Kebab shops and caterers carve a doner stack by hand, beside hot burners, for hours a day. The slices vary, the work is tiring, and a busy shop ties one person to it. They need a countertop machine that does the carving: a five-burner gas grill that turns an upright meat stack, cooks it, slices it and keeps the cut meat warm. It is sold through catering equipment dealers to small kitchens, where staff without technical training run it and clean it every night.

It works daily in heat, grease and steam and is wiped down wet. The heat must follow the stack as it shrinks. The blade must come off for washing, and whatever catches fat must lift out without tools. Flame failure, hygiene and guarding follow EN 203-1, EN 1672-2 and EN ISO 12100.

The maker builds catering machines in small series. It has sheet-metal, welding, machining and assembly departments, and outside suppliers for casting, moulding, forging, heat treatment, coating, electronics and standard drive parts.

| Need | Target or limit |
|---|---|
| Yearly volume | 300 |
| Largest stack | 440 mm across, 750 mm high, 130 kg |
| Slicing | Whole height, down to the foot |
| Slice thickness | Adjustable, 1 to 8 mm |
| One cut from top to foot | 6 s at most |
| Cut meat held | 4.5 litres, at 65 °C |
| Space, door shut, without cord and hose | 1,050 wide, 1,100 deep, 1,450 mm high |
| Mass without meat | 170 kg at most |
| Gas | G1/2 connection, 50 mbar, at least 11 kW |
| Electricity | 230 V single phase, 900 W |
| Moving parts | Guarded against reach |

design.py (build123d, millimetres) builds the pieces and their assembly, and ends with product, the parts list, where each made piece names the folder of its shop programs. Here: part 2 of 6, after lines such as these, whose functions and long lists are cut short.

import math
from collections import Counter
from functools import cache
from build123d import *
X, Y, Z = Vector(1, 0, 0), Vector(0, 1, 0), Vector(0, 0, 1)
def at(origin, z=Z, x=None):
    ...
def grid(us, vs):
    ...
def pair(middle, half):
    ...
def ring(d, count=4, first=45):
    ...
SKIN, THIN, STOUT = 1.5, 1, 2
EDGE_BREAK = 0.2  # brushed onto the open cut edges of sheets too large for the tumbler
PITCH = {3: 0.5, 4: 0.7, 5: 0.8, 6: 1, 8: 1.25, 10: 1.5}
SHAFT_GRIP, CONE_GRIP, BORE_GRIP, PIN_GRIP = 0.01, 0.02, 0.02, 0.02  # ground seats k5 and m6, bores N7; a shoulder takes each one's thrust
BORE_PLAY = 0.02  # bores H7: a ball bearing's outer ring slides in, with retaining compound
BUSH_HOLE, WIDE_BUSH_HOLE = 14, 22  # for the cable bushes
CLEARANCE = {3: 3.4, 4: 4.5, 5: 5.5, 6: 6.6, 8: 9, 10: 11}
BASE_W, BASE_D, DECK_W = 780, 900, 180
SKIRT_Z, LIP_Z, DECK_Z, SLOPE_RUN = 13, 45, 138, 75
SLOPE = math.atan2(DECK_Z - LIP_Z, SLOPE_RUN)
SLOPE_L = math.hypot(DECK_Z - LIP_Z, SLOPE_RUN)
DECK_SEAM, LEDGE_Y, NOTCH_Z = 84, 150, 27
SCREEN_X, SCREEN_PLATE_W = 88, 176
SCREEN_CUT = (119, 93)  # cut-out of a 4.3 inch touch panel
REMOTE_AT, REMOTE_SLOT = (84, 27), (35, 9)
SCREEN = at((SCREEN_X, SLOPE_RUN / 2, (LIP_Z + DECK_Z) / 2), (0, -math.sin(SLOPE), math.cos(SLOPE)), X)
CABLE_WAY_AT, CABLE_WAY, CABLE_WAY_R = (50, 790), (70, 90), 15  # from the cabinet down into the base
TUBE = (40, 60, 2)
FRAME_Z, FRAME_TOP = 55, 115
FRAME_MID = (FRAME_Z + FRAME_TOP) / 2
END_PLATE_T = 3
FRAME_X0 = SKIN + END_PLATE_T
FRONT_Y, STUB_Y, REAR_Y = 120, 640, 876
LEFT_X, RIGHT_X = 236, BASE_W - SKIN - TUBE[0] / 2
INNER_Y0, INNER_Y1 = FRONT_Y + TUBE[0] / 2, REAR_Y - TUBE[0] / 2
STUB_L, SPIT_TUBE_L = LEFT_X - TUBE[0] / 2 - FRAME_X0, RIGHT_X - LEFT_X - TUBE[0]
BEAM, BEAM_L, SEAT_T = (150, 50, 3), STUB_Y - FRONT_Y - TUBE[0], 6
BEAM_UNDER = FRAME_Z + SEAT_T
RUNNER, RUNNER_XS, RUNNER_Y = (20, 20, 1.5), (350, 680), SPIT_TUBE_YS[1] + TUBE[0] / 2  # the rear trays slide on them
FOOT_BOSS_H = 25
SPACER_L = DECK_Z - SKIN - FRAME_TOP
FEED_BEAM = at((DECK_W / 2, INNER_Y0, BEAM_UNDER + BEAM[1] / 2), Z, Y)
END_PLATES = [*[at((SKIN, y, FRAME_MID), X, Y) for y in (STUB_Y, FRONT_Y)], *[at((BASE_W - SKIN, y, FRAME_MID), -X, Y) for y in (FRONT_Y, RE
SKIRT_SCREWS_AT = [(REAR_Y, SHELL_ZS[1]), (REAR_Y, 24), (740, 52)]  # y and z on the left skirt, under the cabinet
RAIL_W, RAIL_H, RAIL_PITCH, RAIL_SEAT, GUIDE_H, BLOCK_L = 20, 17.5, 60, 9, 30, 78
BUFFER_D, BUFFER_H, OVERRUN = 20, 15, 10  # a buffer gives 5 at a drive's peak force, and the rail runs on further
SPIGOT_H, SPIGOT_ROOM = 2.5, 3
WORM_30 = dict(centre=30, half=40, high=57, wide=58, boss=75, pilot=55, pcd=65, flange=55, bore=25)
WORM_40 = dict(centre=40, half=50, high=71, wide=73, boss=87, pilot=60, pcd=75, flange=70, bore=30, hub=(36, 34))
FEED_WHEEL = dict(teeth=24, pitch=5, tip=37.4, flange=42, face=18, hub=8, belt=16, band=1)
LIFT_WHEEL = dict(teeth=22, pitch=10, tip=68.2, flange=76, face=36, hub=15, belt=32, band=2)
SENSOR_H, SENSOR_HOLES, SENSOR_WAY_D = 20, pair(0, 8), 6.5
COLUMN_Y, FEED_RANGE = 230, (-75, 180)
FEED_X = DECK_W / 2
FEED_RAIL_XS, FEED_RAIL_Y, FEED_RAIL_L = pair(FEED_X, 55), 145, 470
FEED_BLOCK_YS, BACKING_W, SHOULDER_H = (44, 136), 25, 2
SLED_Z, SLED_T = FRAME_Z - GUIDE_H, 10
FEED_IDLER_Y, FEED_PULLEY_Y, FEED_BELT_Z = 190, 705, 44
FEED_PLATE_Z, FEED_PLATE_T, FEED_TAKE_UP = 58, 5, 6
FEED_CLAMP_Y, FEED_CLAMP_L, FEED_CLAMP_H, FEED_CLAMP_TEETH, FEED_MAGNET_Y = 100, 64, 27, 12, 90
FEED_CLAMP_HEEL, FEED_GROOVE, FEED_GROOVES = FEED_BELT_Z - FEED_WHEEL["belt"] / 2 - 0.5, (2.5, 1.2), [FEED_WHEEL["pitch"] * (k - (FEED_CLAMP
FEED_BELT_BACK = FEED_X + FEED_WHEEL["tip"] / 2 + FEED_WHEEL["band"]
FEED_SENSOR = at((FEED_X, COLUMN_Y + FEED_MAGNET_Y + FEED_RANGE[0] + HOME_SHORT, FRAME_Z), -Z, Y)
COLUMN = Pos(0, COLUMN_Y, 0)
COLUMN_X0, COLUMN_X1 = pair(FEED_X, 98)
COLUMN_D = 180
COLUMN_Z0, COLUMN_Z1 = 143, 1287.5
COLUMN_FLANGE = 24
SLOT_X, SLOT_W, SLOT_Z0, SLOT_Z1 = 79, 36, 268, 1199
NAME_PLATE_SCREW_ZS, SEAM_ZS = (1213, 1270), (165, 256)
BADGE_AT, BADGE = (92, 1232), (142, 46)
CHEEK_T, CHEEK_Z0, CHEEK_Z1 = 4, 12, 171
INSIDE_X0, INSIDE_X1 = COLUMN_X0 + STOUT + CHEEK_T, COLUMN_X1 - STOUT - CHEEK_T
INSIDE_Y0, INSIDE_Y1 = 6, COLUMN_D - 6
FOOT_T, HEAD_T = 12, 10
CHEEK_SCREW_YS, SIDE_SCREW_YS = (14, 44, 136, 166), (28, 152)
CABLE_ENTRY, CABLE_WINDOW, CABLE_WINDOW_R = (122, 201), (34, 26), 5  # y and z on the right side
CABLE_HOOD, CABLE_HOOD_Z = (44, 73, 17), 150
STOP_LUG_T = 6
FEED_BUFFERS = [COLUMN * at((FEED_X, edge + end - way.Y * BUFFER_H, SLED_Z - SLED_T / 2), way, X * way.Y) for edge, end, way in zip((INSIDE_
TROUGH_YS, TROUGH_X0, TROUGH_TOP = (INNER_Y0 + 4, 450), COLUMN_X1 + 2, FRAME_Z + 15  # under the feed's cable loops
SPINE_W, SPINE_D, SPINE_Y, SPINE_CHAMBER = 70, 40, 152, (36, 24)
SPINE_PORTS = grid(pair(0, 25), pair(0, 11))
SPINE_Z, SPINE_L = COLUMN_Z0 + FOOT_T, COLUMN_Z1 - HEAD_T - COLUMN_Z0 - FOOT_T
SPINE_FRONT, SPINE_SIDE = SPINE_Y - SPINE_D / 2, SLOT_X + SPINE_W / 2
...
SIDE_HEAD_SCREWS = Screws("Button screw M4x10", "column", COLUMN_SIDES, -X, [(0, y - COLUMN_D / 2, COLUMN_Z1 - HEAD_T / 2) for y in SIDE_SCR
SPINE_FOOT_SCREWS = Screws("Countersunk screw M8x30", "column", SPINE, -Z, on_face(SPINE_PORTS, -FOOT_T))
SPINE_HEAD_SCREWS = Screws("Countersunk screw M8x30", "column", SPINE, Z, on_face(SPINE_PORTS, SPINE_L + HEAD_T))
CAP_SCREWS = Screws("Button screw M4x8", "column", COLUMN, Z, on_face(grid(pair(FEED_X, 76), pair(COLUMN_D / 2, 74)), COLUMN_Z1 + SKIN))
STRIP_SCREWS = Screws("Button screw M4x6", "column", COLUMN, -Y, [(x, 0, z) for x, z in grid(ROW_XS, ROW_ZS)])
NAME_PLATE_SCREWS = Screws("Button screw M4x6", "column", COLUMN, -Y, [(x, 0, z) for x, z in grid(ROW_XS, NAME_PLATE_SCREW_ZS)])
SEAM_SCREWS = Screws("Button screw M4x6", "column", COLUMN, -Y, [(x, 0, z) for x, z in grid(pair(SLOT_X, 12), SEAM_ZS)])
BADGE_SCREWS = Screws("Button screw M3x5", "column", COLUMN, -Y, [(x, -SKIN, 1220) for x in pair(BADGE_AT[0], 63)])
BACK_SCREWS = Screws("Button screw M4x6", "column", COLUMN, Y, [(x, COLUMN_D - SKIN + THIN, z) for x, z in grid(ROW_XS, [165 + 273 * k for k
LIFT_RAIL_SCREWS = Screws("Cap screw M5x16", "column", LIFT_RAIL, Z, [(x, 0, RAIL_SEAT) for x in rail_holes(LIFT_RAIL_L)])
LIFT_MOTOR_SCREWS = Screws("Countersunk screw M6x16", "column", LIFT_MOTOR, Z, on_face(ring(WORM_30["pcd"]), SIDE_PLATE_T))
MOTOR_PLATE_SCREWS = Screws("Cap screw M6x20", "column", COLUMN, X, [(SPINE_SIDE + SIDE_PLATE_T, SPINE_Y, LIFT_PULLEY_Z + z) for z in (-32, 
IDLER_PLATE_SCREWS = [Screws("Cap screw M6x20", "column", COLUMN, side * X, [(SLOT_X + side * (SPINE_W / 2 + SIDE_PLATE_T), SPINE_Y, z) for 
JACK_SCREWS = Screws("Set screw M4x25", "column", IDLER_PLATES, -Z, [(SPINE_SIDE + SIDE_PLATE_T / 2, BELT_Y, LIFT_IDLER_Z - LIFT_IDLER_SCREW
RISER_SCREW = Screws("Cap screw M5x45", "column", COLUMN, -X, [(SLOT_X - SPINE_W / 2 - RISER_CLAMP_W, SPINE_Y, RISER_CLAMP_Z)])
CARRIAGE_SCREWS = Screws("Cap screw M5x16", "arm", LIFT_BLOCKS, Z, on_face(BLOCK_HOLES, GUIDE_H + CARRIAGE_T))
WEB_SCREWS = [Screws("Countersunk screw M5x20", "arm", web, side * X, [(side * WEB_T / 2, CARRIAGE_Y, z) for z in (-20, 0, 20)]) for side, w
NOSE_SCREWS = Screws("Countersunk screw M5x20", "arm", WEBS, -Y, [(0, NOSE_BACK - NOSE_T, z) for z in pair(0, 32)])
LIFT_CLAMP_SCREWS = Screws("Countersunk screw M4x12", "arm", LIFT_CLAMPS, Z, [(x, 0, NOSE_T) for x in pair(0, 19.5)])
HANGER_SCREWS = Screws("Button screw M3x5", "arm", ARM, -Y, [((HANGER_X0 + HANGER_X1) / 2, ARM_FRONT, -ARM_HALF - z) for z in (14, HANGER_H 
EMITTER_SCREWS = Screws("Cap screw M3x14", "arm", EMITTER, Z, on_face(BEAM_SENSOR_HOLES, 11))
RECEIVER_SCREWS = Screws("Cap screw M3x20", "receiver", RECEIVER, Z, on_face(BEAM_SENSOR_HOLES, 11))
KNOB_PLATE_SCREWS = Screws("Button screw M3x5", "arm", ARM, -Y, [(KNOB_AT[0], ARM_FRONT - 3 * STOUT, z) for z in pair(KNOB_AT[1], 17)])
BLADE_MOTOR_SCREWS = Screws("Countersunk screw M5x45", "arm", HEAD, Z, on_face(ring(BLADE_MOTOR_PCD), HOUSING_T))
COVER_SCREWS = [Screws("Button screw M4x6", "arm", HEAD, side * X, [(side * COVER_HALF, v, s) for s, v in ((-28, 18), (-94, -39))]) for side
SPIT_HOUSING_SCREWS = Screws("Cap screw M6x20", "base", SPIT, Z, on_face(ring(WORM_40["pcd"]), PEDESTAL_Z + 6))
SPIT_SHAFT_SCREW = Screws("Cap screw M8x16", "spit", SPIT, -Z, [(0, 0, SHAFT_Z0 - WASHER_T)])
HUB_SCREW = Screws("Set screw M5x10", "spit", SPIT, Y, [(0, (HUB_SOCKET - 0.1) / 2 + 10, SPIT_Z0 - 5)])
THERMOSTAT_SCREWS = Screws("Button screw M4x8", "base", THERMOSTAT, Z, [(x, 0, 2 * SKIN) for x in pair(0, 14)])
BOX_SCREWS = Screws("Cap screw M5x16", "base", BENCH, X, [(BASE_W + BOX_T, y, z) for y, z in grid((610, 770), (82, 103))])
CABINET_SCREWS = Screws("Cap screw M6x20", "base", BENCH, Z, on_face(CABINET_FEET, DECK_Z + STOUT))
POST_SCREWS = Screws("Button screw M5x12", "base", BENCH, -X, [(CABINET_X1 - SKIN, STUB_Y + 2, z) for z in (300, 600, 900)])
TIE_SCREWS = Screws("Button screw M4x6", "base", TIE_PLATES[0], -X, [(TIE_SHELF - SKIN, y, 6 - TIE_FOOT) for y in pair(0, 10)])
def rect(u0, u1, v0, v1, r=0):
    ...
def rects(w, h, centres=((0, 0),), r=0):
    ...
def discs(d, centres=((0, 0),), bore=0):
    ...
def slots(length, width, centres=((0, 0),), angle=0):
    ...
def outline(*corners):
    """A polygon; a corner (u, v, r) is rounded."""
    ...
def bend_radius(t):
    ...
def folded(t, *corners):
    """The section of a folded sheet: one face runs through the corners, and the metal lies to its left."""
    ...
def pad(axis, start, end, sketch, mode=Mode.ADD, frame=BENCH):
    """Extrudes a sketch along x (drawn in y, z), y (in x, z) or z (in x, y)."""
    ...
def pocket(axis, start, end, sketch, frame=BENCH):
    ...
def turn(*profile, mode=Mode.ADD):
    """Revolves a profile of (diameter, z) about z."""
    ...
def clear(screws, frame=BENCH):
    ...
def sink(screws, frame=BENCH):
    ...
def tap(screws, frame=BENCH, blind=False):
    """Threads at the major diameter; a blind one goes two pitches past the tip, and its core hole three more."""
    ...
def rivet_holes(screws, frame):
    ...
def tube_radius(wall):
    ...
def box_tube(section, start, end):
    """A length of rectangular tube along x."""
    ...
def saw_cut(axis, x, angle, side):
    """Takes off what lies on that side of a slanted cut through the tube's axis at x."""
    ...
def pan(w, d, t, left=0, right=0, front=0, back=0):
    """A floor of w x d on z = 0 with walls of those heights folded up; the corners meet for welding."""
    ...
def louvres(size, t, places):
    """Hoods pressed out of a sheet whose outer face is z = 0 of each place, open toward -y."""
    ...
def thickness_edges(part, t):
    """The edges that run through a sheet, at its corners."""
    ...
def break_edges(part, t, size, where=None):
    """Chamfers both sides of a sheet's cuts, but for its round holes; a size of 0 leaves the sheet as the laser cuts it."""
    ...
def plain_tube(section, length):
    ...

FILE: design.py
def make_spit_tube():
    return plain_tube(TUBE, SPIT_TUBE_L)


def make_stub_tube():
    return plain_tube(TUBE, STUB_L)


def make_tube_end_plate():
    with BuildPart() as p:
        pad("z", 0, END_PLATE_T, rects(*TUBE[:2], r=tube_radius(TUBE[2])))
        tap(SHELL_SCREWS, END_PLATES[1])
    return p.part


def make_skirt_plate():
    """Closes the rear tube's left end, and backs the skirt under the cabinet."""
    (_, low), (tip, z) = SKIRT_SCREWS_AT[1:]
    y0, y1 = pair(REAR_Y, TUBE[0] / 2)
    with BuildPart() as p:
        pad("x", SKIN, FRAME_X0, outline((y1, low - 9, 3), (y1, FRAME_TOP, 3), (y0, FRAME_TOP, 3), (y0, z + 9, 5), (tip - 9, z + 9, 3), (tip - 9, z - 9, 3), (y0, z - 9, 5), (y0, low - 9, 3)))
        tap(SKIRT_SCREWS)
    return p.part


def make_tray_runner():
    return plain_tube(RUNNER, INNER_Y1 - RUNNER_Y)


def make_feed_beam():
    with BuildPart() as p:
        box_tube(BEAM, 0, BEAM_L)
        pocket("z", -BEAM[1], 0, discs(CLEARANCE[5], [(place.position.X, place.position.Y) for place in FEED_RAIL_SCREWS.seen_from(FEED_BEAM)]))
        clear(FEED_IDLER_SCREW, FEED_BEAM)
        pocket("z", -BEAM[1], 0, discs(SENSOR_WAY_D, [(FEED_SENSOR.position.Y - INNER_Y0, 0)]))
        pocket("z", 0, BEAM[1], discs(BUSH_HOLE, [(FEED_SENSOR.position.Y - INNER_Y0, 0)]))
    return p.part


def make_rail_backing():
    """A bar under the beam; the two rails' seats and shoulders are milled in one set-up on the welded frame."""
    with BuildPart() as p:
        pad("z", -SEAT_T, SHOULDER_H, rect(0, FEED_RAIL_L, RAIL_W / 2 - BACKING_W, RAIL_W / 2))
        pocket("z", 0, SHOULDER_H, rect(0, FEED_RAIL_L, *pair(0, RAIL_W / 2)))
        tap(FEED_RAIL_SCREWS, FEED_RAILS[0])
    return p.part


def make_idler_pad():
    """Under the beam, it carries the feed's idler and home switch."""
    with BuildPart() as p:
        pad("z", FRAME_Z, BEAM_UNDER, rect(*pair(FEED_X, 12), FEED_IDLER_Y - 12, FEED_SENSOR.position.Y + 16, 3))
        pocket("z", FRAME_Z, BEAM_UNDER, discs(SENSOR_WAY_D, [(FEED_X, FEED_SENSOR.position.Y)]))
        tap(FEED_IDLER_SCREW)
        tap(FEED_SENSOR_SCREWS)
    return p.part


def make_stop_lug():
    """Hangs from the beam and holds a buffer in line with the sled."""
    top, foot = FEED_BUFFERS[0].position.Z - BEAM_UNDER, BUFFER_D / 2
    with BuildPart() as p:
        pad("z", -STOP_LUG_T, 0, outline((-15, top), (15, top), (15, foot, 8), (-15, foot, 8)))
        pocket("z", -STOP_LUG_T, 0, discs(5))
    return p.part


def make_cable_trough():
    """The feed's cable loops roll in it, off the counter; a driver reaches the sled's screws through its holes."""
    x = LEFT_X - TUBE[0] / 2
    with BuildPart() as p:
        pad("y", *TROUGH_YS, folded(THIN, (TROUGH_X0, SKIRT_Z), (x, SKIRT_Z), (x, TROUGH_TOP)))
        pocket("x", x - THIN, x, discs(13, [(COLUMN_Y + y, SLED_Z - SLED_T / 2 + 4) for y in CHEEK_SCREW_YS]))
    return p.part


def make_tie_plate():
    """A cable tie goes round its tongue and the cables that lie on it; it is screwed or welded on by its foot."""
    with BuildPart() as p:
        pad("y", *pair(0, TIE_W / 2), folded(SKIN, (0, TIE_H), (0, 0), (8, 0)))
        pad("y", -TIE_W / 2, TIE_W / 2 + TIE_EAR, folded(SKIN, (TIE_SHELF, -TIE_FOOT), (TIE_SHELF, SKIN), (6, SKIN)))
        fillet(thickness_edges(p.part, SKIN).group_by(Axis.Z)[-1], 4)
        clear(TIE_SCREWS, TIE_PLATES[0])
    return p.part


def make_feed_motor_plate():
    """The gearbox slides in its slots to tension the belt, its spigot in the recess."""
    recess = WORM_30["pilot"] + 0.2
    with BuildPart() as p:
        pad("z", -FEED_PLATE_T, 0, rect(-50, 50, STUB_Y + TUBE[0] / 2 - FEED_PULLEY_Y, INNER_Y1 - FEED_PULLEY_Y))
        pocket("z", -SPIGOT_ROOM, 0, slots(recess + FEED_TAKE_UP, recess, angle=90))
        pocket("z", -FEED_PLATE_T, 0, slots(28 + FEED_TAKE_UP, 28, angle=90))
        pocket("z", -FEED_PLATE_T, 0, slots(CLEARANCE[6] + FEED_TAKE_UP, CLEARANCE[6], ring(WORM_30["pcd"]), 90))
        pocket("z", -FEED_PLATE_T, 0, rect(-32, 32, 55, 133, 8))
    return p.part


def make_foot_boss():
    with BuildPart() as p:
        turn((10, 0), (24, 0), (25, 0.5), (25, FOOT_BOSS_H), (10, FOOT_BOSS_H))
    return p.part


def make_spacer():
    with BuildPart() as p:
        turn((6, 0), (15, 0), (16, 0.5), (16, SPACER_L - 0.5), (15, SPACER_L), (6, SPACER_L))
    return p.part


def make_shaft_post():
    with BuildPart() as p:
        pad("z", 0, SHAFT_POST_T, outline((-15, FRAME_TOP - SHAFT_Z), (15, FRAME_TOP - SHAFT_Z), (15, 14, 6), (-15, 14, 6)))
        pocket("z", 0, SHAFT_POST_T, discs(CLEARANCE[8]))
    return p.part


def make_pedestal():
    """The bridge under the hub: the worm gearbox hangs in it, the bearing housing stands on it."""
    with BuildPart() as p:
        pad("x", *pair(0, PEDESTAL_W / 2), folded(PEDESTAL_T, (PEDESTAL_Y1, FRAME_MID), (PEDESTAL_Y1, PEDESTAL_Z), (PEDESTAL_Y0, PEDESTAL_Z), (PEDESTAL_Y0, FRAME_MID)))
        pocket("z", FRAME_TOP, PEDESTAL_Z, discs(WORM_40["pilot"] + 0.4))
        clear(SPIT_HOUSING_SCREWS, SPIT)
    return p.part


def make_pedestal_end():
    r = PEDESTAL_T + bend_radius(PEDESTAL_T)
    with BuildPart() as p:
        pad("x", 0, STOUT, outline((PEDESTAL_Y0, FRAME_TOP), (PEDESTAL_Y1, FRAME_TOP), (PEDESTAL_Y1, PEDESTAL_Z, r), (PEDESTAL_Y0, PEDESTAL_Z, r)))
    return p.part


def make_duct_wall():
    high = PEDESTAL_Z - FRAME_TOP - SKIN
    with BuildPart() as p:
        pad("x", *pair(0, DUCT_L / 2), folded(STOUT, (20, high), (0, high), (0, 0)))
        pad("y", 0, STOUT, rect(*pair(0, DUCT_L / 2 - 38), -12, 0))
        tap(DUCT_SCREWS, DUCT_WALLS[0])
    return p.part


def make_duct_lid():
    x = DUCT_X0 - SPIT_X - 2 * SKIN
    with BuildPart() as p:
        pad("y", PEDESTAL_Y0, PEDESTAL_Y1, folded(SKIN, (-PEDESTAL_W / 2 - 0.5, PEDESTAL_Z), (x, PEDESTAL_Z), (x, FRAME_TOP + 1)))
        clear(DUCT_SCREWS, SPIT)
    return p.part


# ---- Top holder
def make_holder_post():
    with BuildPart() as p:
        box_tube(HOLDER_TUBE, 0, POST_L + 30)
        saw_cut("y", POST_L, KNEE, 1)
        rivet_holes(POST_SCREWS, POST)
    return p.part


def make_holder_strut():
    with BuildPart() as p:
        box_tube(HOLDER_TUBE, -30, STRUT_L + 30)
        saw_cut("y", 0, -KNEE, -1)
        saw_cut("y", STRUT_L, STRUT_ANGLE - 90, 1)
    return p.part


def make_holder_arm():
    """Its left cap lies flush with the strut, where the column runs past."""
    return plain_tube(HOLDER_TUBE, HOLDER_X1 - HOLDER_X0 - STOUT)


def make_holder_cap():
    with BuildPart() as p:
        pad("x", 0, STOUT, rects(*HOLDER_TUBE[:2], r=tube_radius(HOLDER_TUBE[2])))
    return p.part


def make_holder_lug():
    half = HOLDER_LUG_W / 2
    with BuildPart() as p:
        pad("z", 0, HOLDER_LUG_T, outline((-half, -14, 13), (half, -14, 13), (half, HOLDER_Y - SPIT_Y + 14, 3), (-half, HOLDER_Y - SPIT_Y + 14, 3)))
        pocket("z", 0, HOLDER_LUG_T, discs(10.2))
    return p.part


def make_holder_pin():
    """The sleeve's catch pin runs up the slot; lifted and turned, it rests in the waist and leaves both hands free."""
    d, foot, (low, high) = TIP_D - 0.1, SLEEVE_Z + SLEEVE_LIFT - 0.5 - HOLDER_TOP, PIN_WAIST
    with BuildPart() as p:
        turn((0, foot), (d - 2, foot), (d, foot + 1), (d, low), (PIN_WAIST_D, low), (PIN_WAIST_D, high), (d, high), (d, 0), (10, 0), (10, HOLDER_LUG_T), (0, HOLDER_LUG_T))
        pocket("x", PIN_WAIST_D / 2, d, slots(PIN_SLOT[1] - PIN_SLOT[0] + PIN_SLOT_W, PIN_SLOT_W, [(0, sum(PIN_SLOT) / 2)], 90))
    return p.part


def make_drop_sleeve():
    with BuildPart() as p:
        turn((TIP_D, 0), (SLEEVE_D - 2, 0), (SLEEVE_D, 1), (SLEEVE_D, SLEEVE_H - 1), (SLEEVE_D - 2, SLEEVE_H), (TIP_D, SLEEVE_H))
        pocket("x", 0, SLEEVE_D, discs(CATCH_PIN[0] - PIN_GRIP, [(0, SLEEVE_PIN_Z - SLEEVE_Z)]))
    return p.part


# ---- Base shell
def make_deck_cover(edge_break=EDGE_BREAK):
    """The column's sled passes under the notch in both skirts."""
    knee, travel = 2 * SKIN, (COLUMN_Y + FEED_RANGE[0] - 3, COLUMN_Y + COLUMN_D + FEED_RANGE[1] + 3)
    with BuildPart() as p:
        pad("y", DECK_SEAM + 0.3, BASE_D, folded(SKIN, (DECK_W, SKIRT_Z), (DECK_W, DECK_Z), (0, DECK_Z), (0, SKIRT_Z)))
        pad("x", 0, SKIN, outline((0, SKIRT_Z), (DECK_SEAM + 1, SKIRT_Z), (DECK_SEAM + 1, DECK_Z - knee), (SLOPE_RUN - knee / math.tan(SLOPE), DECK_Z - knee), (0, LIP_Z)))
        pocket("x", 0, DECK_W, outline((travel[0] - 8, SKIRT_Z), (travel[1] + 8, SKIRT_Z), (travel[1], NOTCH_Z), (travel[0], NOTCH_Z)))
        pocket("z", 0, DECK_Z, rect(DECK_W - knee, DECK_W, 0, LEDGE_Y + 2))
        pocket("z", 0, DECK_Z, rect(DECK_W - knee, DECK_W, STUB_Y - TUBE[0] / 2 - 4, BASE_D))
        pocket("z", FRAME_TOP, DECK_Z, rects(*CABLE_WAY, [CABLE_WAY_AT], CABLE_WAY_R))
        for screws in (SHELL_SCREWS, SKIRT_SCREWS, CABINET_SCREWS):
            clear(screws)
        break_edges(p.part, SKIN, edge_break, lambda middle: middle.Z <= NOTCH_Z + 1 or (middle.X < DECK_W - 2 * knee and middle.Z < DECK_Z - 2 * knee) or middle.Y > BASE_D - 1)
    return p.part


def remote_slot(extra=0):
    return slots(REMOTE_SLOT[0] + extra, REMOTE_SLOT[1] + extra, [REMOTE_AT])


def make_fascia():
    with BuildPart() as p:
        pad("x", SKIN, BASE_W - SKIN, folded(SKIN, (LEDGE_Y, DECK_Z), (SLOPE_RUN, DECK_Z), (0, LIP_Z), (0, SKIRT_Z)))
        pocket("z", FRAME_TOP, DECK_Z, rect(0, DECK_W - 2 * SKIN + 0.3, DECK_SEAM, LEDGE_Y))
        pocket("z", FRAME_TOP, DECK_Z, rect(*pair(TRAY_X, TRAY_W / 2 + 2), DECK_SEAM, LEDGE_Y + 10, 4))
        pocket("z", -5, 1, rects(SCREEN_CUT[0] + 10, SCREEN_CUT[1] + 4, r=3), SCREEN)
        pocket("y", 0, SKIN, remote_slot(0.6))
        tap(SCREEN_SCREWS)
        clear(LEDGE_SCREWS)
    return p.part


def make_screen_plate():
    run = SLOPE_L - 2
    with BuildPart() as p:
        pad("x", 0, SCREEN_PLATE_W, folded(SKIN, (0, SKIRT_Z), (0, LIP_Z), (run * math.cos(SLOPE), LIP_Z + run * math.sin(SLOPE))))
        pocket("z", -1, 5, rects(*SCREEN_CUT, r=1), SCREEN)
        pocket("y", -SKIN, 0, remote_slot(0.6))
        clear(SCREEN_SCREWS)
    return p.part


def make_side_panel(edge_break=EDGE_BREAK):
    with BuildPart() as p:
        pad("y", LEDGE_Y + 0.3, BASE_D, folded(SKIN, (0, SKIRT_Z), (0, DECK_Z), (-12, DECK_Z)))
        pad("x", -SKIN, 0, outline((0, SKIRT_Z), (LEDGE_Y + 1, SKIRT_Z), (LEDGE_Y + 1, DECK_Z - 2 * SKIN), (LEDGE_Y - 2, DECK_Z - 2 * SKIN), (LEDGE_Y - 2, DECK_Z), (SLOPE_RUN, DECK_Z), (0, LIP_Z)))
        pocket("x", -SKIN, 0, discs(19, [(y, DRAIN_Z) for y in DRAIN_YS]))
        pocket("z", 0, 2 * SKIN, discs(9), Pos(-BASE_W, 0, 0) * THERMOSTAT)
        for screws in (SHELL_SCREWS, BOX_SCREWS, THERMOSTAT_SCREWS):
            clear(screws, Pos(BASE_W, 0, 0))
        pocket("x", -SKIN, 0, discs(WIDE_BUSH_HOLE, [DRIVE_CABLE_AT]))
        break_edges(p.part, SKIN, edge_break, lambda middle: middle.Z < SKIRT_Z + 1 or middle.X < -11)
    return p.part


def make_rear_panel(edge_break=EDGE_BREAK):
    with BuildPart() as p:
        pad("y", -THIN, 0, outline((SKIN, SKIRT_Z), (BASE_W - SKIN, SKIRT_Z), (BASE_W - SKIN, DECK_Z - SKIN, SKIN), (SKIN, DECK_Z - SKIN, SKIN)))
        break_edges(p.part, THIN, edge_break)
    return p.part


# ---- Feed sled and column
def make_sled():
    with BuildPart() as p:
        pad("z", SLED_Z - SLED_T, SLED_Z, rect(INSIDE_X0, INSIDE_X1, INSIDE_Y0, INSIDE_Y1))
        sink(SLED_SCREWS, COLUMN)
        sink(FEED_ANCHOR_SCREWS, COLUMN)
        tap(SLED_EDGE_SCREWS, COLUMN, blind=True)
    return p.part


def make_feed_anchor():
    with BuildPart() as p:
        pad("z", SLED_Z, SLED_Z + FEED_CLAMP_H, rect(FEED_BELT_BACK, FEED_BELT_BACK + 12, *pair(FEED_CLAMP_Y, FEED_CLAMP_L / 2)))
        tap(FEED_CLAMP_SCREWS, COLUMN)
        tap(FEED_ANCHOR_SCREWS, COLUMN, blind=True)
    return p.part


def make_feed_clamp():
    """Its heel bears on the anchor; its grooves take as many of the belt's T5 teeth as the pulley does."""
    heel, face = FEED_CLAMP_HEEL, FEED_BELT_BACK - FEED_WHEEL["band"]
    with BuildPart() as p:
        pad("y", *pair(FEED_CLAMP_Y, FEED_CLAMP_L / 2), outline((face - 6, SLED_Z + 0.5), (FEED_BELT_BACK, SLED_Z + 0.5), (FEED_BELT_BACK, heel), (face, heel), (face, SLED_Z + FEED_CLAMP_H), (face - 6, SLED_Z + FEED_CLAMP_H)))
        pocket("x", face - FEED_GROOVE[1], face, slots(24, FEED_GROOVE[0], [(FEED_CLAMP_Y + y, heel + 12.25) for y in FEED_GROOVES], 90))
        clear(FEED_CLAMP_SCREWS, COLUMN)
    return p.part


def make_cheek():
    with BuildPart() as p:
        pad("x", STOUT, STOUT + CHEEK_T, rect(*pair(0, COLUMN_D / 2 - INSIDE_Y0), CHEEK_Z0, CHEEK_Z1, 3))
        sink(SLED_EDGE_SCREWS, COLUMN_SIDES[0])
        sink(FOOT_EDGE_SCREWS, COLUMN_SIDES[0])
        tap(SIDE_FOOT_SCREWS, COLUMN_SIDES[0])
    return p.part


def make_column_foot():
    with BuildPart() as p:
        pad("z", COLUMN_Z0, COLUMN_Z0 + FOOT_T, rect(INSIDE_X0, INSIDE_X1, INSIDE_Y0, INSIDE_Y1))
        pocket("z", COLUMN_Z0, SPINE_Z, discs(5, [(SLOT_X, CARRIAGE_Y)]))
        sink(SPINE_FOOT_SCREWS, COLUMN)
        tap(FOOT_EDGE_SCREWS, COLUMN, blind=True)
    return p.part


def make_column_head():
    with BuildPart() as p:
        pad("z", COLUMN_Z1 - HEAD_T, COLUMN_Z1, rect(COLUMN_X0 + STOUT, COLUMN_X1 - STOUT, INSIDE_Y0, INSIDE_Y1))
        pocket("z", COLUMN_Z1 - HEAD_T, COLUMN_Z1, discs(5, [(SLOT_X, CARRIAGE_Y)]))
        sink(SPINE_HEAD_SCREWS, COLUMN)
        tap(SIDE_HEAD_SCREWS, COLUMN, blind=True)
        tap(CAP_SCREWS, COLUMN)
    return p.part

def make_spine():
    """A hollow aluminium section with four screw ports"""
    with BuildPart() as p:
        pad("z", 0, SPINE_L, rects(SPINE_W, SPINE_D, r=2))
        pocket("z", 0, SPINE_L, rects(*SPINE_CHAMBER, r=3))
        pocket("z", 0, SPINE_L, discs(8 - PITCH[8], SPINE_PORTS))
        for screws in (SPINE_FOOT_SCREWS, SPINE_HEAD_SCREWS):
            tap(screws, SPINE, blind=True)
        for screws in (LIFT_RAIL_SCREWS, MOTOR_PLATE_SCREWS, *IDLER_PLATE_SCREWS, RISER_SCREW):
            tap(screws, SPINE)
    return p.part


def column_side(frame, cable_hole):
    half = COLUMN_D / 2 - SKIN
    with BuildPart() as p:
        pad("z", COLUMN_Z0, COLUMN_Z1, folded(STOUT, (COLUMN_FLANGE, half), (0, half), (0, -half), (COLUMN_FLANGE, -half)))
        for screws in (STRIP_SCREWS, NAME_PLATE_SCREWS, BACK_SCREWS):
            tap(screws, frame)
        clear(SIDE_FOOT_SCREWS, frame)
        clear(SIDE_HEAD_SCREWS, frame)
        if cable_hole:
            pocket("x", 0, STOUT, rects(*CABLE_WINDOW, [(COLUMN_D / 2 - CABLE_ENTRY[0], CABLE_ENTRY[1])], CABLE_WINDOW_R))
    return p.part


def make_left_column_side():
    return column_side(COLUMN_SIDES[0], False)


def make_right_column_side():
    return column_side(COLUMN_SIDES[1], True)


def make_column_back(edge_break=EDGE_BREAK):
    with BuildPart() as p:
        pad("y", COLUMN_D - SKIN, COLUMN_D - SKIN + THIN, rect(COLUMN_X0, COLUMN_X1, COLUMN_Z0, COLUMN_Z1))
        clear(BACK_SCREWS, COLUMN)
        break_edges(p.part, THIN, edge_break)
    return p.part


def front_strip(outer, side, edge_break):
    """The two strips meet under the slot."""
    seam, edge, top = SLOT_X + side * 0.15, SLOT_X + side * SLOT_W / 2, SLOT_Z1 - 0.3
    with BuildPart() as p:
        pad("y", 0, SKIN, outline((outer, COLUMN_Z0), (seam, COLUMN_Z0), (seam, SLOT_Z0), (edge, SLOT_Z0, 2), (edge, top), (outer, top)))
        clear(STRIP_SCREWS, COLUMN)
        clear(SEAM_SCREWS, COLUMN)
        break_edges(p.part, SKIN, edge_break)
    return p.part


def make_left_strip(edge_break=EDGE_BREAK):
    return front_strip(COLUMN_X0, -1, edge_break)


def make_right_strip(edge_break=EDGE_BREAK):
    return front_strip(COLUMN_X1, 1, edge_break)


def make_seam_plate():
    with BuildPart() as p:
        pad("y", SKIN, SKIN + STOUT, rect(*pair(SLOT_X, 22), SEAM_ZS[0] - 8, SEAM_ZS[1] + 8, 3))
        tap(SEAM_SCREWS, COLUMN)
    return p.part


def make_top_plate():
    with BuildPart() as p:
        pad("y", 0, SKIN, rect(COLUMN_X0, COLUMN_X1, SLOT_Z1, COLUMN_Z1))
        clear(NAME_PLATE_SCREWS, COLUMN)
        tap(BADGE_SCREWS, COLUMN)
    return p.part


def make_name_plate():
    with BuildPart() as p:
        pad("y", -SKIN, 0, rects(*BADGE, [BADGE_AT], 3))
        clear(BADGE_SCREWS, COLUMN)
    return p.part


def make_column_cap():
    with BuildPart() as p:
        pad("z", COLUMN_Z1, COLUMN_Z1 + SKIN, rect(COLUMN_X0, COLUMN_X1, 0, COLUMN_D, 2))
        clear(CAP_SCREWS, COLUMN)
    return p.part


def make_cable_hood():
    """Covers the cable's way up the column's right side"""
    with BuildPart() as p:
        pan(*CABLE_HOOD[:2], SKIN, left=CABLE_HOOD[2], right=CABLE_HOOD[2], back=CABLE_HOOD[2])
    return p.part


def make_lift_motor_plate():
    """The recess centres the gearbox by its spigot."""
    face = SPINE_SIDE + SIDE_PLATE_T
    with BuildPart() as p:
        pad("x", SPINE_SIDE, face, rect(INSIDE_Y0 + 2, SPINE_Y + SPINE_D / 2, SPINE_Z + 1, LIFT_PULLEY_Z + 44, 4))
        pocket("x", face - SPIGOT_ROOM, face, discs(WORM_30["pilot"] + 0.05, [(BELT_Y, LIFT_PULLEY_Z)]))
        pocket("x", 0, COLUMN_X1, discs(30, [(BELT_Y, LIFT_PULLEY_Z)]))
        pocket("x", 0, COLUMN_X1, discs(20, [(CABLE_ENTRY[0] - 6, UNDER_RAIL_Z)]))
        sink(LIFT_MOTOR_SCREWS, COLUMN)
        clear(MOTOR_PLATE_SCREWS, COLUMN)
    return p.part


def make_idler_plate():
    """One on each side of the spine carries the idler's bolt, which a screw jacks up the slot to tension the belt."""
    (low, high), (nose_low, nose_high), front, back = pair(LIFT_IDLER_Z, 40), pair(LIFT_IDLER_Z, IDLER_NOSE_H / 2), BELT_Y - 16, SPINE_Y + SPINE_D / 2
    with BuildPart() as p:
        pad("x", SPINE_SIDE, SPINE_SIDE + SIDE_PLATE_T, outline((front, nose_low, 4), (CARRIAGE_Y, nose_low), (SPINE_FRONT, low), (back, low, 4), (back, high, 4), (SPINE_FRONT, high), (CARRIAGE_Y, nose_high), (front, nose_high, 4)))
        pocket("x", 0, COLUMN_X1, slots(CLEARANCE[10] + IDLER_TAKE_UP, CLEARANCE[10], [(BELT_Y, LIFT_IDLER_Z)], 90))
        pocket("x", 0, COLUMN_X1, discs(8.4, [(CARRIAGE_Y, LIFT_IDLER_Z)]))
        clear(IDLER_PLATE_SCREWS[0], COLUMN)
        tap(JACK_SCREWS, COLUMN)
    return p.part


# ---- Lift carriage
def make_carriage():
    """Its ends meet the buffers squarely."""
    with BuildPart() as p:
        pad("y", CARRIAGE_BACK - CARRIAGE_T, CARRIAGE_BACK, rect(*pair(SLOT_X, CARRIAGE_W / 2), *CARRIAGE_ZS))
        clear(CARRIAGE_SCREWS, ARM)
        for screws in WEB_SCREWS:
            tap(screws, ARM, blind=True)
    return p.part


def make_web():
    """Two webs reach past the belt from the carriage to the arm."""
    with BuildPart() as p:
        pad("x", *pair(0, WEB_T / 2), rect(NOSE_BACK, CARRIAGE_BACK + 4, *pair(0, WEB_H / 2)))
        sink(WEB_SCREWS[0], WEBS[0])
        tap(NOSE_SCREWS, WEBS[0], blind=True)
    return p.part


def make_lift_clamp():
    """Its lands bear on the nose plate; its grooves take the belt's T10 teeth."""
    band = LIFT_WHEEL["band"]
    with BuildPart() as p:
        pad("z", -8, 0, rects(CARRIAGE_W - 1, 20))
        pocket("z", -band, 0, rects(LIFT_SEAT_W, 20))
        pocket("z", -band - LIFT_GROOVE[1], 0, slots(LIFT_SEAT_W, LIFT_GROOVE[0], grid((0,), LIFT_GROOVES)))
        tap(LIFT_CLAMP_SCREWS, LIFT_CLAMPS[0])
    return p.part


# ---- Arm
def make_nose_plate():
    """The arm's cable leaves by the slot, in front of the belt."""
    with BuildPart() as p:
        pad("y", NOSE_BACK - NOSE_T, NOSE_BACK, rects(NOSE_W, NOSE_H, [(SLOT_X, 0)], 3))
        pocket("y", 0, NOSE_BACK, slots(NOSE_W, 12, [(SLOT_X + 10 - NOSE_W / 2, 0)]))
        sink(NOSE_SCREWS, ARM)
        sink(LIFT_CLAMP_SCREWS, ARM)
    return p.part


def make_arm_leg():
    with BuildPart() as p:
        box_tube(ARM_TUBE, -30, LEG_L)
        saw_cut("z", 0, -45, -1)
    return p.part


def make_arm_tube():
    with BuildPart() as p:
        box_tube(ARM_TUBE, -30, CRADLE_X0 - SLOT_X)
        saw_cut("z", 0, 45, -1)
        pocket("z", -ARM_HALF, 0, discs(BUSH_HOLE, [(HANGER_WAY[0] - SLOT_X, HANGER_WAY[1] - ARM_Y)]))
    return p.part


def make_arm_end():
    with BuildPart() as p:
        box_tube(ARM_TUBE, 0, ARM_END - CRADLE_X1)
        pocket("y", 0, ARM_TUBE[0], discs(BUSH_HOLE, [(GUARD_WAY[0] - CRADLE_X1, GUARD_WAY[1])]))
    return p.part


def on_head(s, v):
    """Where a point of the head's middle plane lies on the arm."""
    point = HEAD_AXIS * s + HEAD_UP * v
    return HEAD_Y + point.Y, HEAD_Z + point.Z


def cradle_profile(foot):
    top, low = COVER_TOP - 4, CRADLE_Z + 20
    return outline((-114, foot), (-8, foot), (-8, low), on_head(0, HOUSING_FOOT), on_head(0, top), on_head(-60, top), (-76, 0), (-90, low), (-114, low))


def make_cradle():
    """Welded between the arm's tubes, it carries the housing plate; the motor lies in it. Too deep to fold as a U, it has one side welded on."""
    with BuildPart() as p:
        pad("y", -114, 30, folded(CRADLE_T, (CRADLE_X0, 100), (CRADLE_X0, CRADLE_Z), (CRADLE_X1, CRADLE_Z)))
        pad("x", CRADLE_X0, CRADLE_X1, cradle_profile(CRADLE_Z), Mode.INTERSECT)
        pocket("x", CRADLE_X0, CRADLE_X1, discs(BUSH_HOLE, [CRADLE_WAY]))
        pocket("z", CRADLE_Z, CRADLE_Z + CRADLE_T, discs(5, SUPPORT_PINS))
        tap(COVER_SCREWS[1], ARM)
    return p.part


def make_cradle_side():
    with BuildPart() as p:
        pad("x", CRADLE_X1 - CRADLE_T, CRADLE_X1, cradle_profile(CRADLE_Z + CRADLE_T))
        pocket("x", CRADLE_X0, CRADLE_X1, discs(BUSH_HOLE, [CRADLE_WAY]))
        tap(COVER_SCREWS[0], ARM)
    return p.part


def tombstone(r, foot):
    with BuildSketch() as s:
        with BuildLine():
            Polyline((-r, 0), (-r, foot), (r, foot), (r, 0))
            ThreePointArc((r, 0), (0, r), (-r, 0))
        make_face()
    return s.sketch


def make_housing_plate():
    with BuildPart() as p:
        pad("z", 0, HOUSING_T, tombstone(HOUSING_R, HOUSING_FOOT))
        pocket("z", 0, HOUSING_T, discs(QUILL_SPIGOT + 0.4))
        sink(BLADE_MOTOR_SCREWS, HEAD)
        for side in (-1, 1):
            with Locations(at((side * HOUSING_R, THUMB_V, HOUSING_T / 2), side * X)):
                Hole(2.5, 10)
                Hole((5 - PITCH[5]) / 2, 12.5)
    return p.part


def make_stud_lug():
    with BuildPart() as p:
        pad("y", 0, LUG_T, outline((CRADLE_X1 - STUD_AT[0], -11), (11, -11, 5), (11, 11, 5), (CRADLE_X1 - STUD_AT[0], 11)))
        pocket("y", 0, LUG_T, discs(CLEARANCE[5]))
    return p.part


def make_hanger():
    """Carries the beam's emitter under the arm."""
    with BuildPart() as p:
        pad("z", -ARM_HALF - HANGER_H + 2, -ARM_HALF, folded(STOUT, (HANGER_X0 + 4, ARM_FRONT + SKIN), (HANGER_X1, ARM_FRONT + SKIN), (HANGER_X1, BEAM_Y - STOUT), (HOOD_X, BEAM_Y - STOUT)))
        tap(HANGER_SCREWS, ARM)
        tap(EMITTER_SCREWS, ARM)
    return p.part


def make_hanger_cover():
    with BuildPart() as p:
        pan(HANGER_BACK - ARM_FRONT, HANGER_H - 0.5, SKIN, left=HANGER_X1 - HANGER_X0, right=HOOD_X - HANGER_X0, front=HANGER_X1 - HANGER_X0 - 3)
        clear(HANGER_SCREWS, HANGER_COVER)
    return p.part


def make_guard():
    """Closes the arm's end and shields the beam's receiver."""
    x, knee = ARM_END + STOUT, 2 * STOUT
    with BuildPart() as p:
        pad("y", ARM_FRONT, GUARD_BACK, folded(STOUT, (x - GUARD_FLAP, GUARD_Z0 - GUARD_FLAP), (x, GUARD_Z0), (x, GUARD_Z1), (x - GUARD_FLAP, GUARD_Z1 + GUARD_FLAP)))
        tips = thickness_edges(p.part, STOUT).filter_by(lambda e: e.center().X < x - GUARD_FLAP + STOUT).group_by(Axis.Y)
        fillet(tips[0], 30)
        fillet(thickness_edges(p.part, STOUT).filter_by(lambda e: e.center().X < x - GUARD_FLAP + STOUT).group_by(Axis.Y)[-1], 6)
        pad("z", *KNOB_PLATE[2:], folded(STOUT, (KNOB_PLATE[0], ARM_FRONT - knee), (x, ARM_FRONT - knee), (x, ARM_FRONT + knee)))
        pad("z", GUARD_Z0 + 8, 18, folded(STOUT, (x, GUARD_BACK - knee), (x, GUARD_BACK + knee), (x - 45, GUARD_BACK + knee)))
        pocket("y", ARM_FRONT - knee, GUARD_BACK + knee, discs(CLEARANCE[4], [KNOB_AT]))
        pocket("x", ARM_END, x, slots(7.2 + TRIM_RANGE[1] - TRIM_RANGE[0] - 0.2, 7.2, [TRIM_PIN]))
        tap(KNOB_PLATE_SCREWS, ARM)
    return p.part


def make_knob_plate():
    with BuildPart() as p:
        pad("y", ARM_FRONT - 3 * STOUT, ARM_FRONT - 2 * STOUT, rect(*KNOB_PLATE, 2))
        pocket("y", ARM_FRONT - 3 * STOUT, ARM_FRONT, discs(CLEARANCE[4], [KNOB_AT]))
        clear(KNOB_PLATE_SCREWS, ARM)
    return p.part


def make_receiver_block():
    """The trimming screw moves it along the guard"""
    y0 = BEAM_Y - 30
    with BuildPart() as p:
        pad("y", y0, BEAM_Y, rect(ARM_END - 22, ARM_END, BEAM_Z - 17, KNOB_AT[1] + 6))
        pocket("y", y0, BEAM_Y, discs(4, [KNOB_AT]))
        pocket("x", ARM_END - 22, ARM_END, discs(5, [TRIM_PIN]))
        tap(RECEIVER_SCREWS, ARM, blind=True)
    return p.part


def make_support():
    """Its lip bears on the meat under the blade; the slice falls through the window."""
    z, half, tail = CRADLE_Z - SUPPORT_T, SUPPORT_W / 2, SUPPORT_PINS[1][1] - 13
    with BuildPart() as p:
        pad("x", *pair(SPIT_X, half), folded(SUPPORT_T, (tail, z), (SUPPORT_LIP_Y, z), (SUPPORT_LIP_Y, 0)))
        pocket("y", 0, SUPPORT_LIP_Y, rect(*pair(SPIT_X, half - 22), -14, 20, 6))
        pocket("z", z, CRADLE_Z, rect(*pair(SPIT_X, 42), -4, SUPPORT_LIP_Y - 13, 4))
        for side in (-1, 1):
            pocket("z", z, CRADLE_Z, outline((SPIT_X + side * 14, tail), (SPIT_X + side * half, tail), (SPIT_X + side * half, -10)))
        pocket("z", z, CRADLE_Z, slots(7 + GAP_RANGE[1] - GAP_RANGE[0], 7.1, [(x, y - sum(GAP_RANGE) / 2) for x, y in SUPPORT_PINS], 90))
        pocket("y", 0, SUPPORT_LIP_Y, discs(5, [STUD_AT]))
    return p.part


# ---- Cutting head
def make_quill():
    """Two 6902 bearings go in from its back, against the shoulder; the lip seal sits in its front"""
    shoulder, bore, seal = BLADE_BEARING_SS[1] + BLADE_BEARING_W, 28 + BORE_PLAY, 28
    with BuildPart() as p:
        turn((bore + 1, -QUILL_L), (BLADE_MOTOR_D - 1, -QUILL_L), (BLADE_MOTOR_D, 0.5 - QUILL_L), (BLADE_MOTOR_D, 0), (QUILL_SPIGOT, 0), (QUILL_SPIGOT, HOUSING_T - 0.5), (QUILL_SPIGOT - 1, HOUSING_T),
             (seal + 1, HOUSING_T), (seal, HOUSING_T - 0.5), (seal, 0), (24.5, 0), (24.5, shoulder), (bore, shoulder), (bore, 0.5 - QUILL_L))
        clear(BLADE_MOTOR_SCREWS, HEAD)
    return p.part


def make_bearing_spacer():
    """Between the rear bearing's outer ring and the motor, whose pilot it centres"""
    with BuildPart() as p:
        pad("z", 0, BLADE_BEARING_SS[0] + QUILL_L - BEARING_END_PLAY, discs(27.95, bore=25))
    return p.part


def make_inner_spacer():
    with BuildPart() as p:
        pad("z", 0, BLADE_BEARING_SS[1] - BLADE_BEARING_SS[0] - BLADE_BEARING_W, discs(18.5, bore=15.2))
    return p.part


def make_spindle():
    """A circlip holds it against the cut's pull. The motor's shaft floats in its tail and drives by a cross pin; the blade screw's thread is M8 left-hand"""
    tail, seat, shoulder, flange, nose = SPINDLE_TAIL, 15 + SHAFT_GRIP, BLADE_BEARING_SS[1] + BLADE_BEARING_W, HOUSING_T + 3, BLADE_S + BLADE_T - 0.2
    (socket, deep), (groove, wide), clip = SPINDLE_SOCKET, CIRCLIP_GROOVE, BLADE_BEARING_SS[0]
    with BuildPart() as p:
        turn((socket, tail), (14, tail), (seat, tail + 0.5), (seat, clip - wide), (groove, clip - wide), (groove, clip), (seat, clip), (seat, shoulder), (17.5, shoulder), (SEAL_TRACK_D, 1.5), (SEAL_TRACK_D, flange), (SPINDLE_FLANGE_D, flange), (SPINDLE_FLANGE_D, BLADE_S),
             (BLADE_BORE - 0.2, BLADE_S), (BLADE_BORE - 0.2, nose), (8, nose), (8, nose - SPINDLE_THREAD), (6.8, nose - SPINDLE_THREAD), (6.8, nose - SPINDLE_THREAD - 3), (0, nose - SPINDLE_THREAD - 3), (0, tail + deep), (socket, tail + deep))
        pocket("z", tail, tail + COUPLING_SLOT[1], rects(20, COUPLING_SLOT[0]))
        for d, place in DRIVE_PINS.items():
            pocket("z", flange, BLADE_S, discs(d - PIN_GRIP, place))
        with Locations(*[at((0, way.Y * SPINDLE_FLANGE_D / 2, (flange + BLADE_S) / 2), way) for way in (Y, -Y)]):
            Hole(TOMMY_D / 2, TOMMY_DEPTH)
    return p.part


def make_blade():
    """Flat toward the meat at z = 0, bevelled on its inner face."""
    with BuildPart() as p:
        turn((BLADE_BORE, 0), (BLADE_D, 0), (BLADE_D - 2 * BLADE_T / math.tan(math.radians(BLADE_BEVEL)), BLADE_T), (BLADE_BORE, BLADE_T))
        for d, [(u, v)] in DRIVE_PINS.items():
            pocket("z", 0, BLADE_T, discs(d + 0.3, [(u, -v)]))
    return p.part


def make_blade_screw():
    neck, relief = BLADE_RELIEF
    with BuildPart() as p:
        turn((0, -12), (6.4, -12), (8, -11.2), (8, -relief), (neck, -relief), (neck, 0), (32, 0), (32, 2), (30, 3), (0, 3))
        pocket("z", 3 - BLADE_SLOT[1], 3, rects(40, BLADE_SLOT[0]))
    return p.part


def make_crown():
    with BuildPart() as p:
        pad("z", CROWN_S0, CROWN_S1, tombstone(HOUSING_R + SKIN, HOUSING_FOOT))
        pocket("z", CROWN_S0, CROWN_S1, tombstone(HOUSING_R, HOUSING_FOOT - 1))
        pocket("x", *pair(0, BLADE_D), discs(CLEARANCE[5], [(THUMB_V, HOUSING_T / 2)]))
    return p.part


def make_blade_cover():
    """Three legs stand on the housing plate, so it can't tip into the blade. The tip of an ear fits the blade screw's slot."""
    ear, s, knee = HOUSING_R + 2 * SKIN, LID_S + SKIN, SKIN + bend_radius(SKIN)
    with BuildPart() as p:
        pad("y", *pair(THUMB_V, 11), folded(SKIN, (ear, -4), (ear, s), (-ear, s), (-ear, -4)))
        pad("z", LID_S, s, tombstone(HOUSING_R, LID_FOOT))
        pocket("z", LID_S, s, rect(*pair(0, LID_LEG_W / 2), LID_LEG_V - knee, ear))
        pocket("z", LID_S, s, slots(2 * (knee + SKIN), SKIN, grid(pair(0, (LID_LEG_W + SKIN) / 2), (LID_LEG_V,)), 90))
        pad("x", *pair(0, LID_LEG_W / 2), folded(SKIN, (LID_LEG_V, HOUSING_T), (LID_LEG_V, s), (LID_LEG_V - 2 * knee, s)))
        for x in pair(0, LID_LEG_X):
            pad("x", *pair(x, LID_LEG_W / 2), folded(SKIN, (LID_FOOT + knee, s), (LID_FOOT - knee, s), (LID_FOOT - knee, HOUSING_T)))
        pocket("x", *pair(0, BLADE_D), discs(CLEARANCE[5], [(THUMB_V, HOUSING_T / 2)]))
    return p.part


def make_thumb_screw():
    neck, relief = THUMB_RELIEF
    with BuildPart() as p:
        turn((0, -10), (4, -10), (5, -9.5), (5, -relief), (neck, -relief), (neck, 0), (9, 0), (9, THUMB_NECK), (14, THUMB_NECK), (14, 17), (12, 18), (0, 18))
    return p.part


def make_motor_cover():
    with BuildPart() as p:
        pad("z", -COVER_L, -0.5, folded(SKIN, (COVER_HALF, COVER_FOOT), (COVER_HALF, COVER_TOP), (-COVER_HALF, COVER_TOP), (-COVER_HALF, COVER_FOOT)))
        pocket("x", *pair(0, COVER_HALF), outline((COVER_FOOT, -84), (-2, -67), (-2, 0), (COVER_FOOT, 0)))
        louvres(SIDE_LOUVRE, SKIN, SIDE_LOUVRES)
        for screws in COVER_SCREWS:
            clear(screws, HEAD)
    return p.part


def make_motor_cap():
    with BuildPart() as p:
        pad("z", -SKIN, 0, rects(2 * COVER_HALF, COVER_TOP - COVER_FOOT))
        louvres(CAP_LOUVRE, SKIN, CAP_LOUVRES)
    return p.part


# ---- Spit
def make_spit_housing():
    """Seats for the 6004 bearing, the 32005 taper roller bearing and the lip seal"""
    z, pilot, cup, ball = PEDESTAL_Z, WORM_40["pilot"], 47 - BORE_GRIP, 42 + BORE_PLAY
    with BuildPart() as p:
        turn((36, z - 2), (pilot, z - 2), (pilot, z), (90, z), (90, z + 6), (pilot, z + 6), (pilot, HOUSING_TOP - 1), (pilot - 2, HOUSING_TOP), (cup + 1, HOUSING_TOP), (cup, HOUSING_TOP - 0.5), (cup, TAPER_Z), (ball + 1, TAPER_Z), (ball, TAPER_Z - 0.5), (ball, BALL_Z - SHAFT_FLOAT), (36, BALL_Z - SHAFT_FLOAT))
        clear(SPIT_HOUSING_SCREWS, SPIT)
    return p.part


def make_spit_shaft():
    """Keyed into the gearbox, in which it floats; the spit stands on its square end"""
    ball, cone, step = 20 + SHAFT_GRIP, 25 + CONE_GRIP, PEDESTAL_Z - PEDESTAL_T + SPIGOT_H + SHAFT_FLOAT
    with BuildPart() as p:
        turn((0, SHAFT_Z0), (17, SHAFT_Z0), (17.97, SHAFT_Z0 + 0.5), (17.97, step), (ball, step + 2), (ball, BALL_Z + 12), (23, BALL_Z + 12), (23, TAPER_Z - 3), (cone, TAPER_Z - 1), (cone, TAPER_Z + 15), (30, TAPER_Z + 15), (30, BOSS_Z0 - 2.5), (27.5, BOSS_Z0), (0, BOSS_Z0))
        pad("z", BOSS_Z0, SPIT_Z0, rects(HUB_SOCKET - 0.1, HUB_SOCKET - 0.1))
        pocket("x", KEYWAY_FLOOR, 10, slots(KEY_L, KEY_W, [(0, KEY_Z)], 90))
        tap(SPIT_SHAFT_SCREW, SPIT, blind=True)
    return p.part


def make_hub_boss():
    high, (top_d, cone), funnel = BOSS_Z1 - BOSS_Z0, BOSS_CONE, (FUNNEL_D - SPIT_BAR) / 2 / math.tan(math.radians(FUNNEL_ANGLE))
    with BuildPart() as p:
        turn((SPIT_BAR, 0), (BOSS_D - 1, 0), (BOSS_D, 0.5), (BOSS_D, high - cone), (top_d, high), (FUNNEL_D, high), (SPIT_BAR, high - funnel))
        pocket("z", 0, high, rects(HUB_SOCKET, HUB_SOCKET))  # socket for the 15 x 15 spit
        pocket("y", 0, BOSS_D, discs(HUB_SCREW.d, [(0, HUB_SCREW.places[0].position.Z - BOSS_Z0)]))
    return p.part


def make_hub_disc():
    with BuildPart() as p:
        pad("z", 0, HUB_WALL, discs(HUB_D - 2 * HUB_WALL - 0.4, bore=BOSS_D + 0.3))
    return p.part


def make_hub_skirt():
    with BuildPart() as p:
        pad("z", 0, HUB_Z1 - HUB_Z0, discs(HUB_D, bore=HUB_D - 2 * HUB_WALL))
    return p.part


def make_spit():
    shoulder, tip = SPIT_SHOULDER - SPIT_Z0, SPIT_Z1 - SPIT_Z0
    with BuildPart() as p:
        pad("z", 0, shoulder, rects(SPIT_BAR, SPIT_BAR))
        for axis, side in grid("xy", (-1, 1)):
            pocket(axis, *pair(0, SPIT_BAR), outline((side * (SPIT_BAR / 2 - FOOT_TAPER[0]), 0), (side * SPIT_BAR / 2, 0), (side * SPIT_BAR / 2, FOOT_TAPER[1])))
        turn((0, shoulder), (TIP_D - 0.2, shoulder), (TIP_D - 0.2, tip - 3), (TIP_D - 6.2, tip), (0, tip))
    return p.part


def make_spit_collar():
    with BuildPart() as p:
        turn((0, 0), (BOSS_D - 1, 0), (BOSS_D, 0.5), (BOSS_D, COLLAR_H - 0.5), (BOSS_D - 1, COLLAR_H), (0, COLLAR_H))
        pocket("z", 0, COLLAR_H, rects(SOCKET, SOCKET))
    return p.part


def make_plate_carrier():
    """Welded on the collar, it keeps the loose plate from dishing under 130 kg"""
    with BuildPart() as p:
        pad("z", 0, CARRIER_T, discs(CARRIER_D))
        pocket("z", 0, CARRIER_T, rects(SOCKET + 0.2, SOCKET + 0.2))
    return p.part


def make_meat_plate():
    with BuildPart() as p:
        pad("z", 0, PLATE_T, discs(PLATE_D))
        pocket("z", 0, PLATE_T, rects(SOCKET + 0.2, SOCKET + 0.2))
    return p.part


# ---- Trays and bath: each is a folded trough whose two ends are welded on all round, so that no corner is open
def trough(w, d, high):
    pad("x", *pair(0, w / 2 - THIN), folded(THIN, (-d / 2, high), (-d / 2, 0), (d / 2, 0), (d / 2, high)))


def trough_end(d, high):
    r = THIN + bend_radius(THIN)
    pad("x", *pair(0, THIN / 2), outline((-d / 2, high), (-d / 2, 0, r), (d / 2, 0, r), (d / 2, high)))


def tray_size(which):
    x0, x1, y0, y1, high = DRIP_TRAYS[which]
    return x1 - x0, y1 - y0, high


def make_front_tray(edge_break=EDGE_BREAK):
    with BuildPart() as p:
        trough(TRAY_W, TRAY_D, TRAY_RIM_Z - TRAY_Z)
        break_edges(p.part, THIN, edge_break, lambda middle: middle.Y > 0 and middle.Z > TRAY_RIM_Z - TRAY_Z - 1)
    return p.part


def make_front_tray_end():
    """Its ear hooks over the fascia's crest, so that the tray neither tips nor slides under a hand."""
    high, crest, ledge = TRAY_RIM_Z - TRAY_Z, SLOPE_RUN - TRAY_Y, DECK_Z - TRAY_Z
    tip = crest - TRAY_HOOK
    with BuildPart() as p:
        trough_end(TRAY_D, high)
        pad("x", *pair(0, THIN / 2), outline((-TRAY_D / 2, high), (tip - 10, high), (tip - 4, ledge - TRAY_HOOK * math.tan(SLOPE)), (tip, ledge - TRAY_HOOK * math.tan(SLOPE)), (crest, ledge), (-TRAY_D / 2, ledge)))
    return p.part


def make_tray_rim(edge_break=EDGE_BREAK):
    w, d, inner_w, front = RIM_W / 2, TRAY_D / 2, TRAY_W / 2 - THIN, RIM_FRONT - TRAY_Y
    with BuildPart() as p:
        pad("z", 0, STOUT, outline((-w, front, 28), (w, front, 28), (w, d, 22), (inner_w, d), (inner_w, THIN - d), (-inner_w, THIN - d), (-inner_w, d), (-w, d, 22)))
        break_edges(p.part, STOUT, edge_break)
    return p.part


def make_rear_tray():
    """There are two, and the first one's lip covers the seam. With the heater run back it lifts straight out, and the second is drawn forward after it."""
    w, d, high = tray_size("rear")
    with BuildPart() as p:
        pad("x", *pair(0, w / 2 - THIN), folded(THIN, (-d / 2, high - 2), (-d / 2, 0), (d / 2, 0), (d / 2, high - THIN), (d / 2 + REAR_TRAY_LIP, high - THIN)))
    return p.part


def make_rear_tray_end():
    _, d, high = tray_size("rear")
    with BuildPart() as p:
        trough_end(d, high - 2)
    return p.part


def make_side_tray():
    with BuildPart() as p:
        trough(*tray_size("side"))
    return p.part
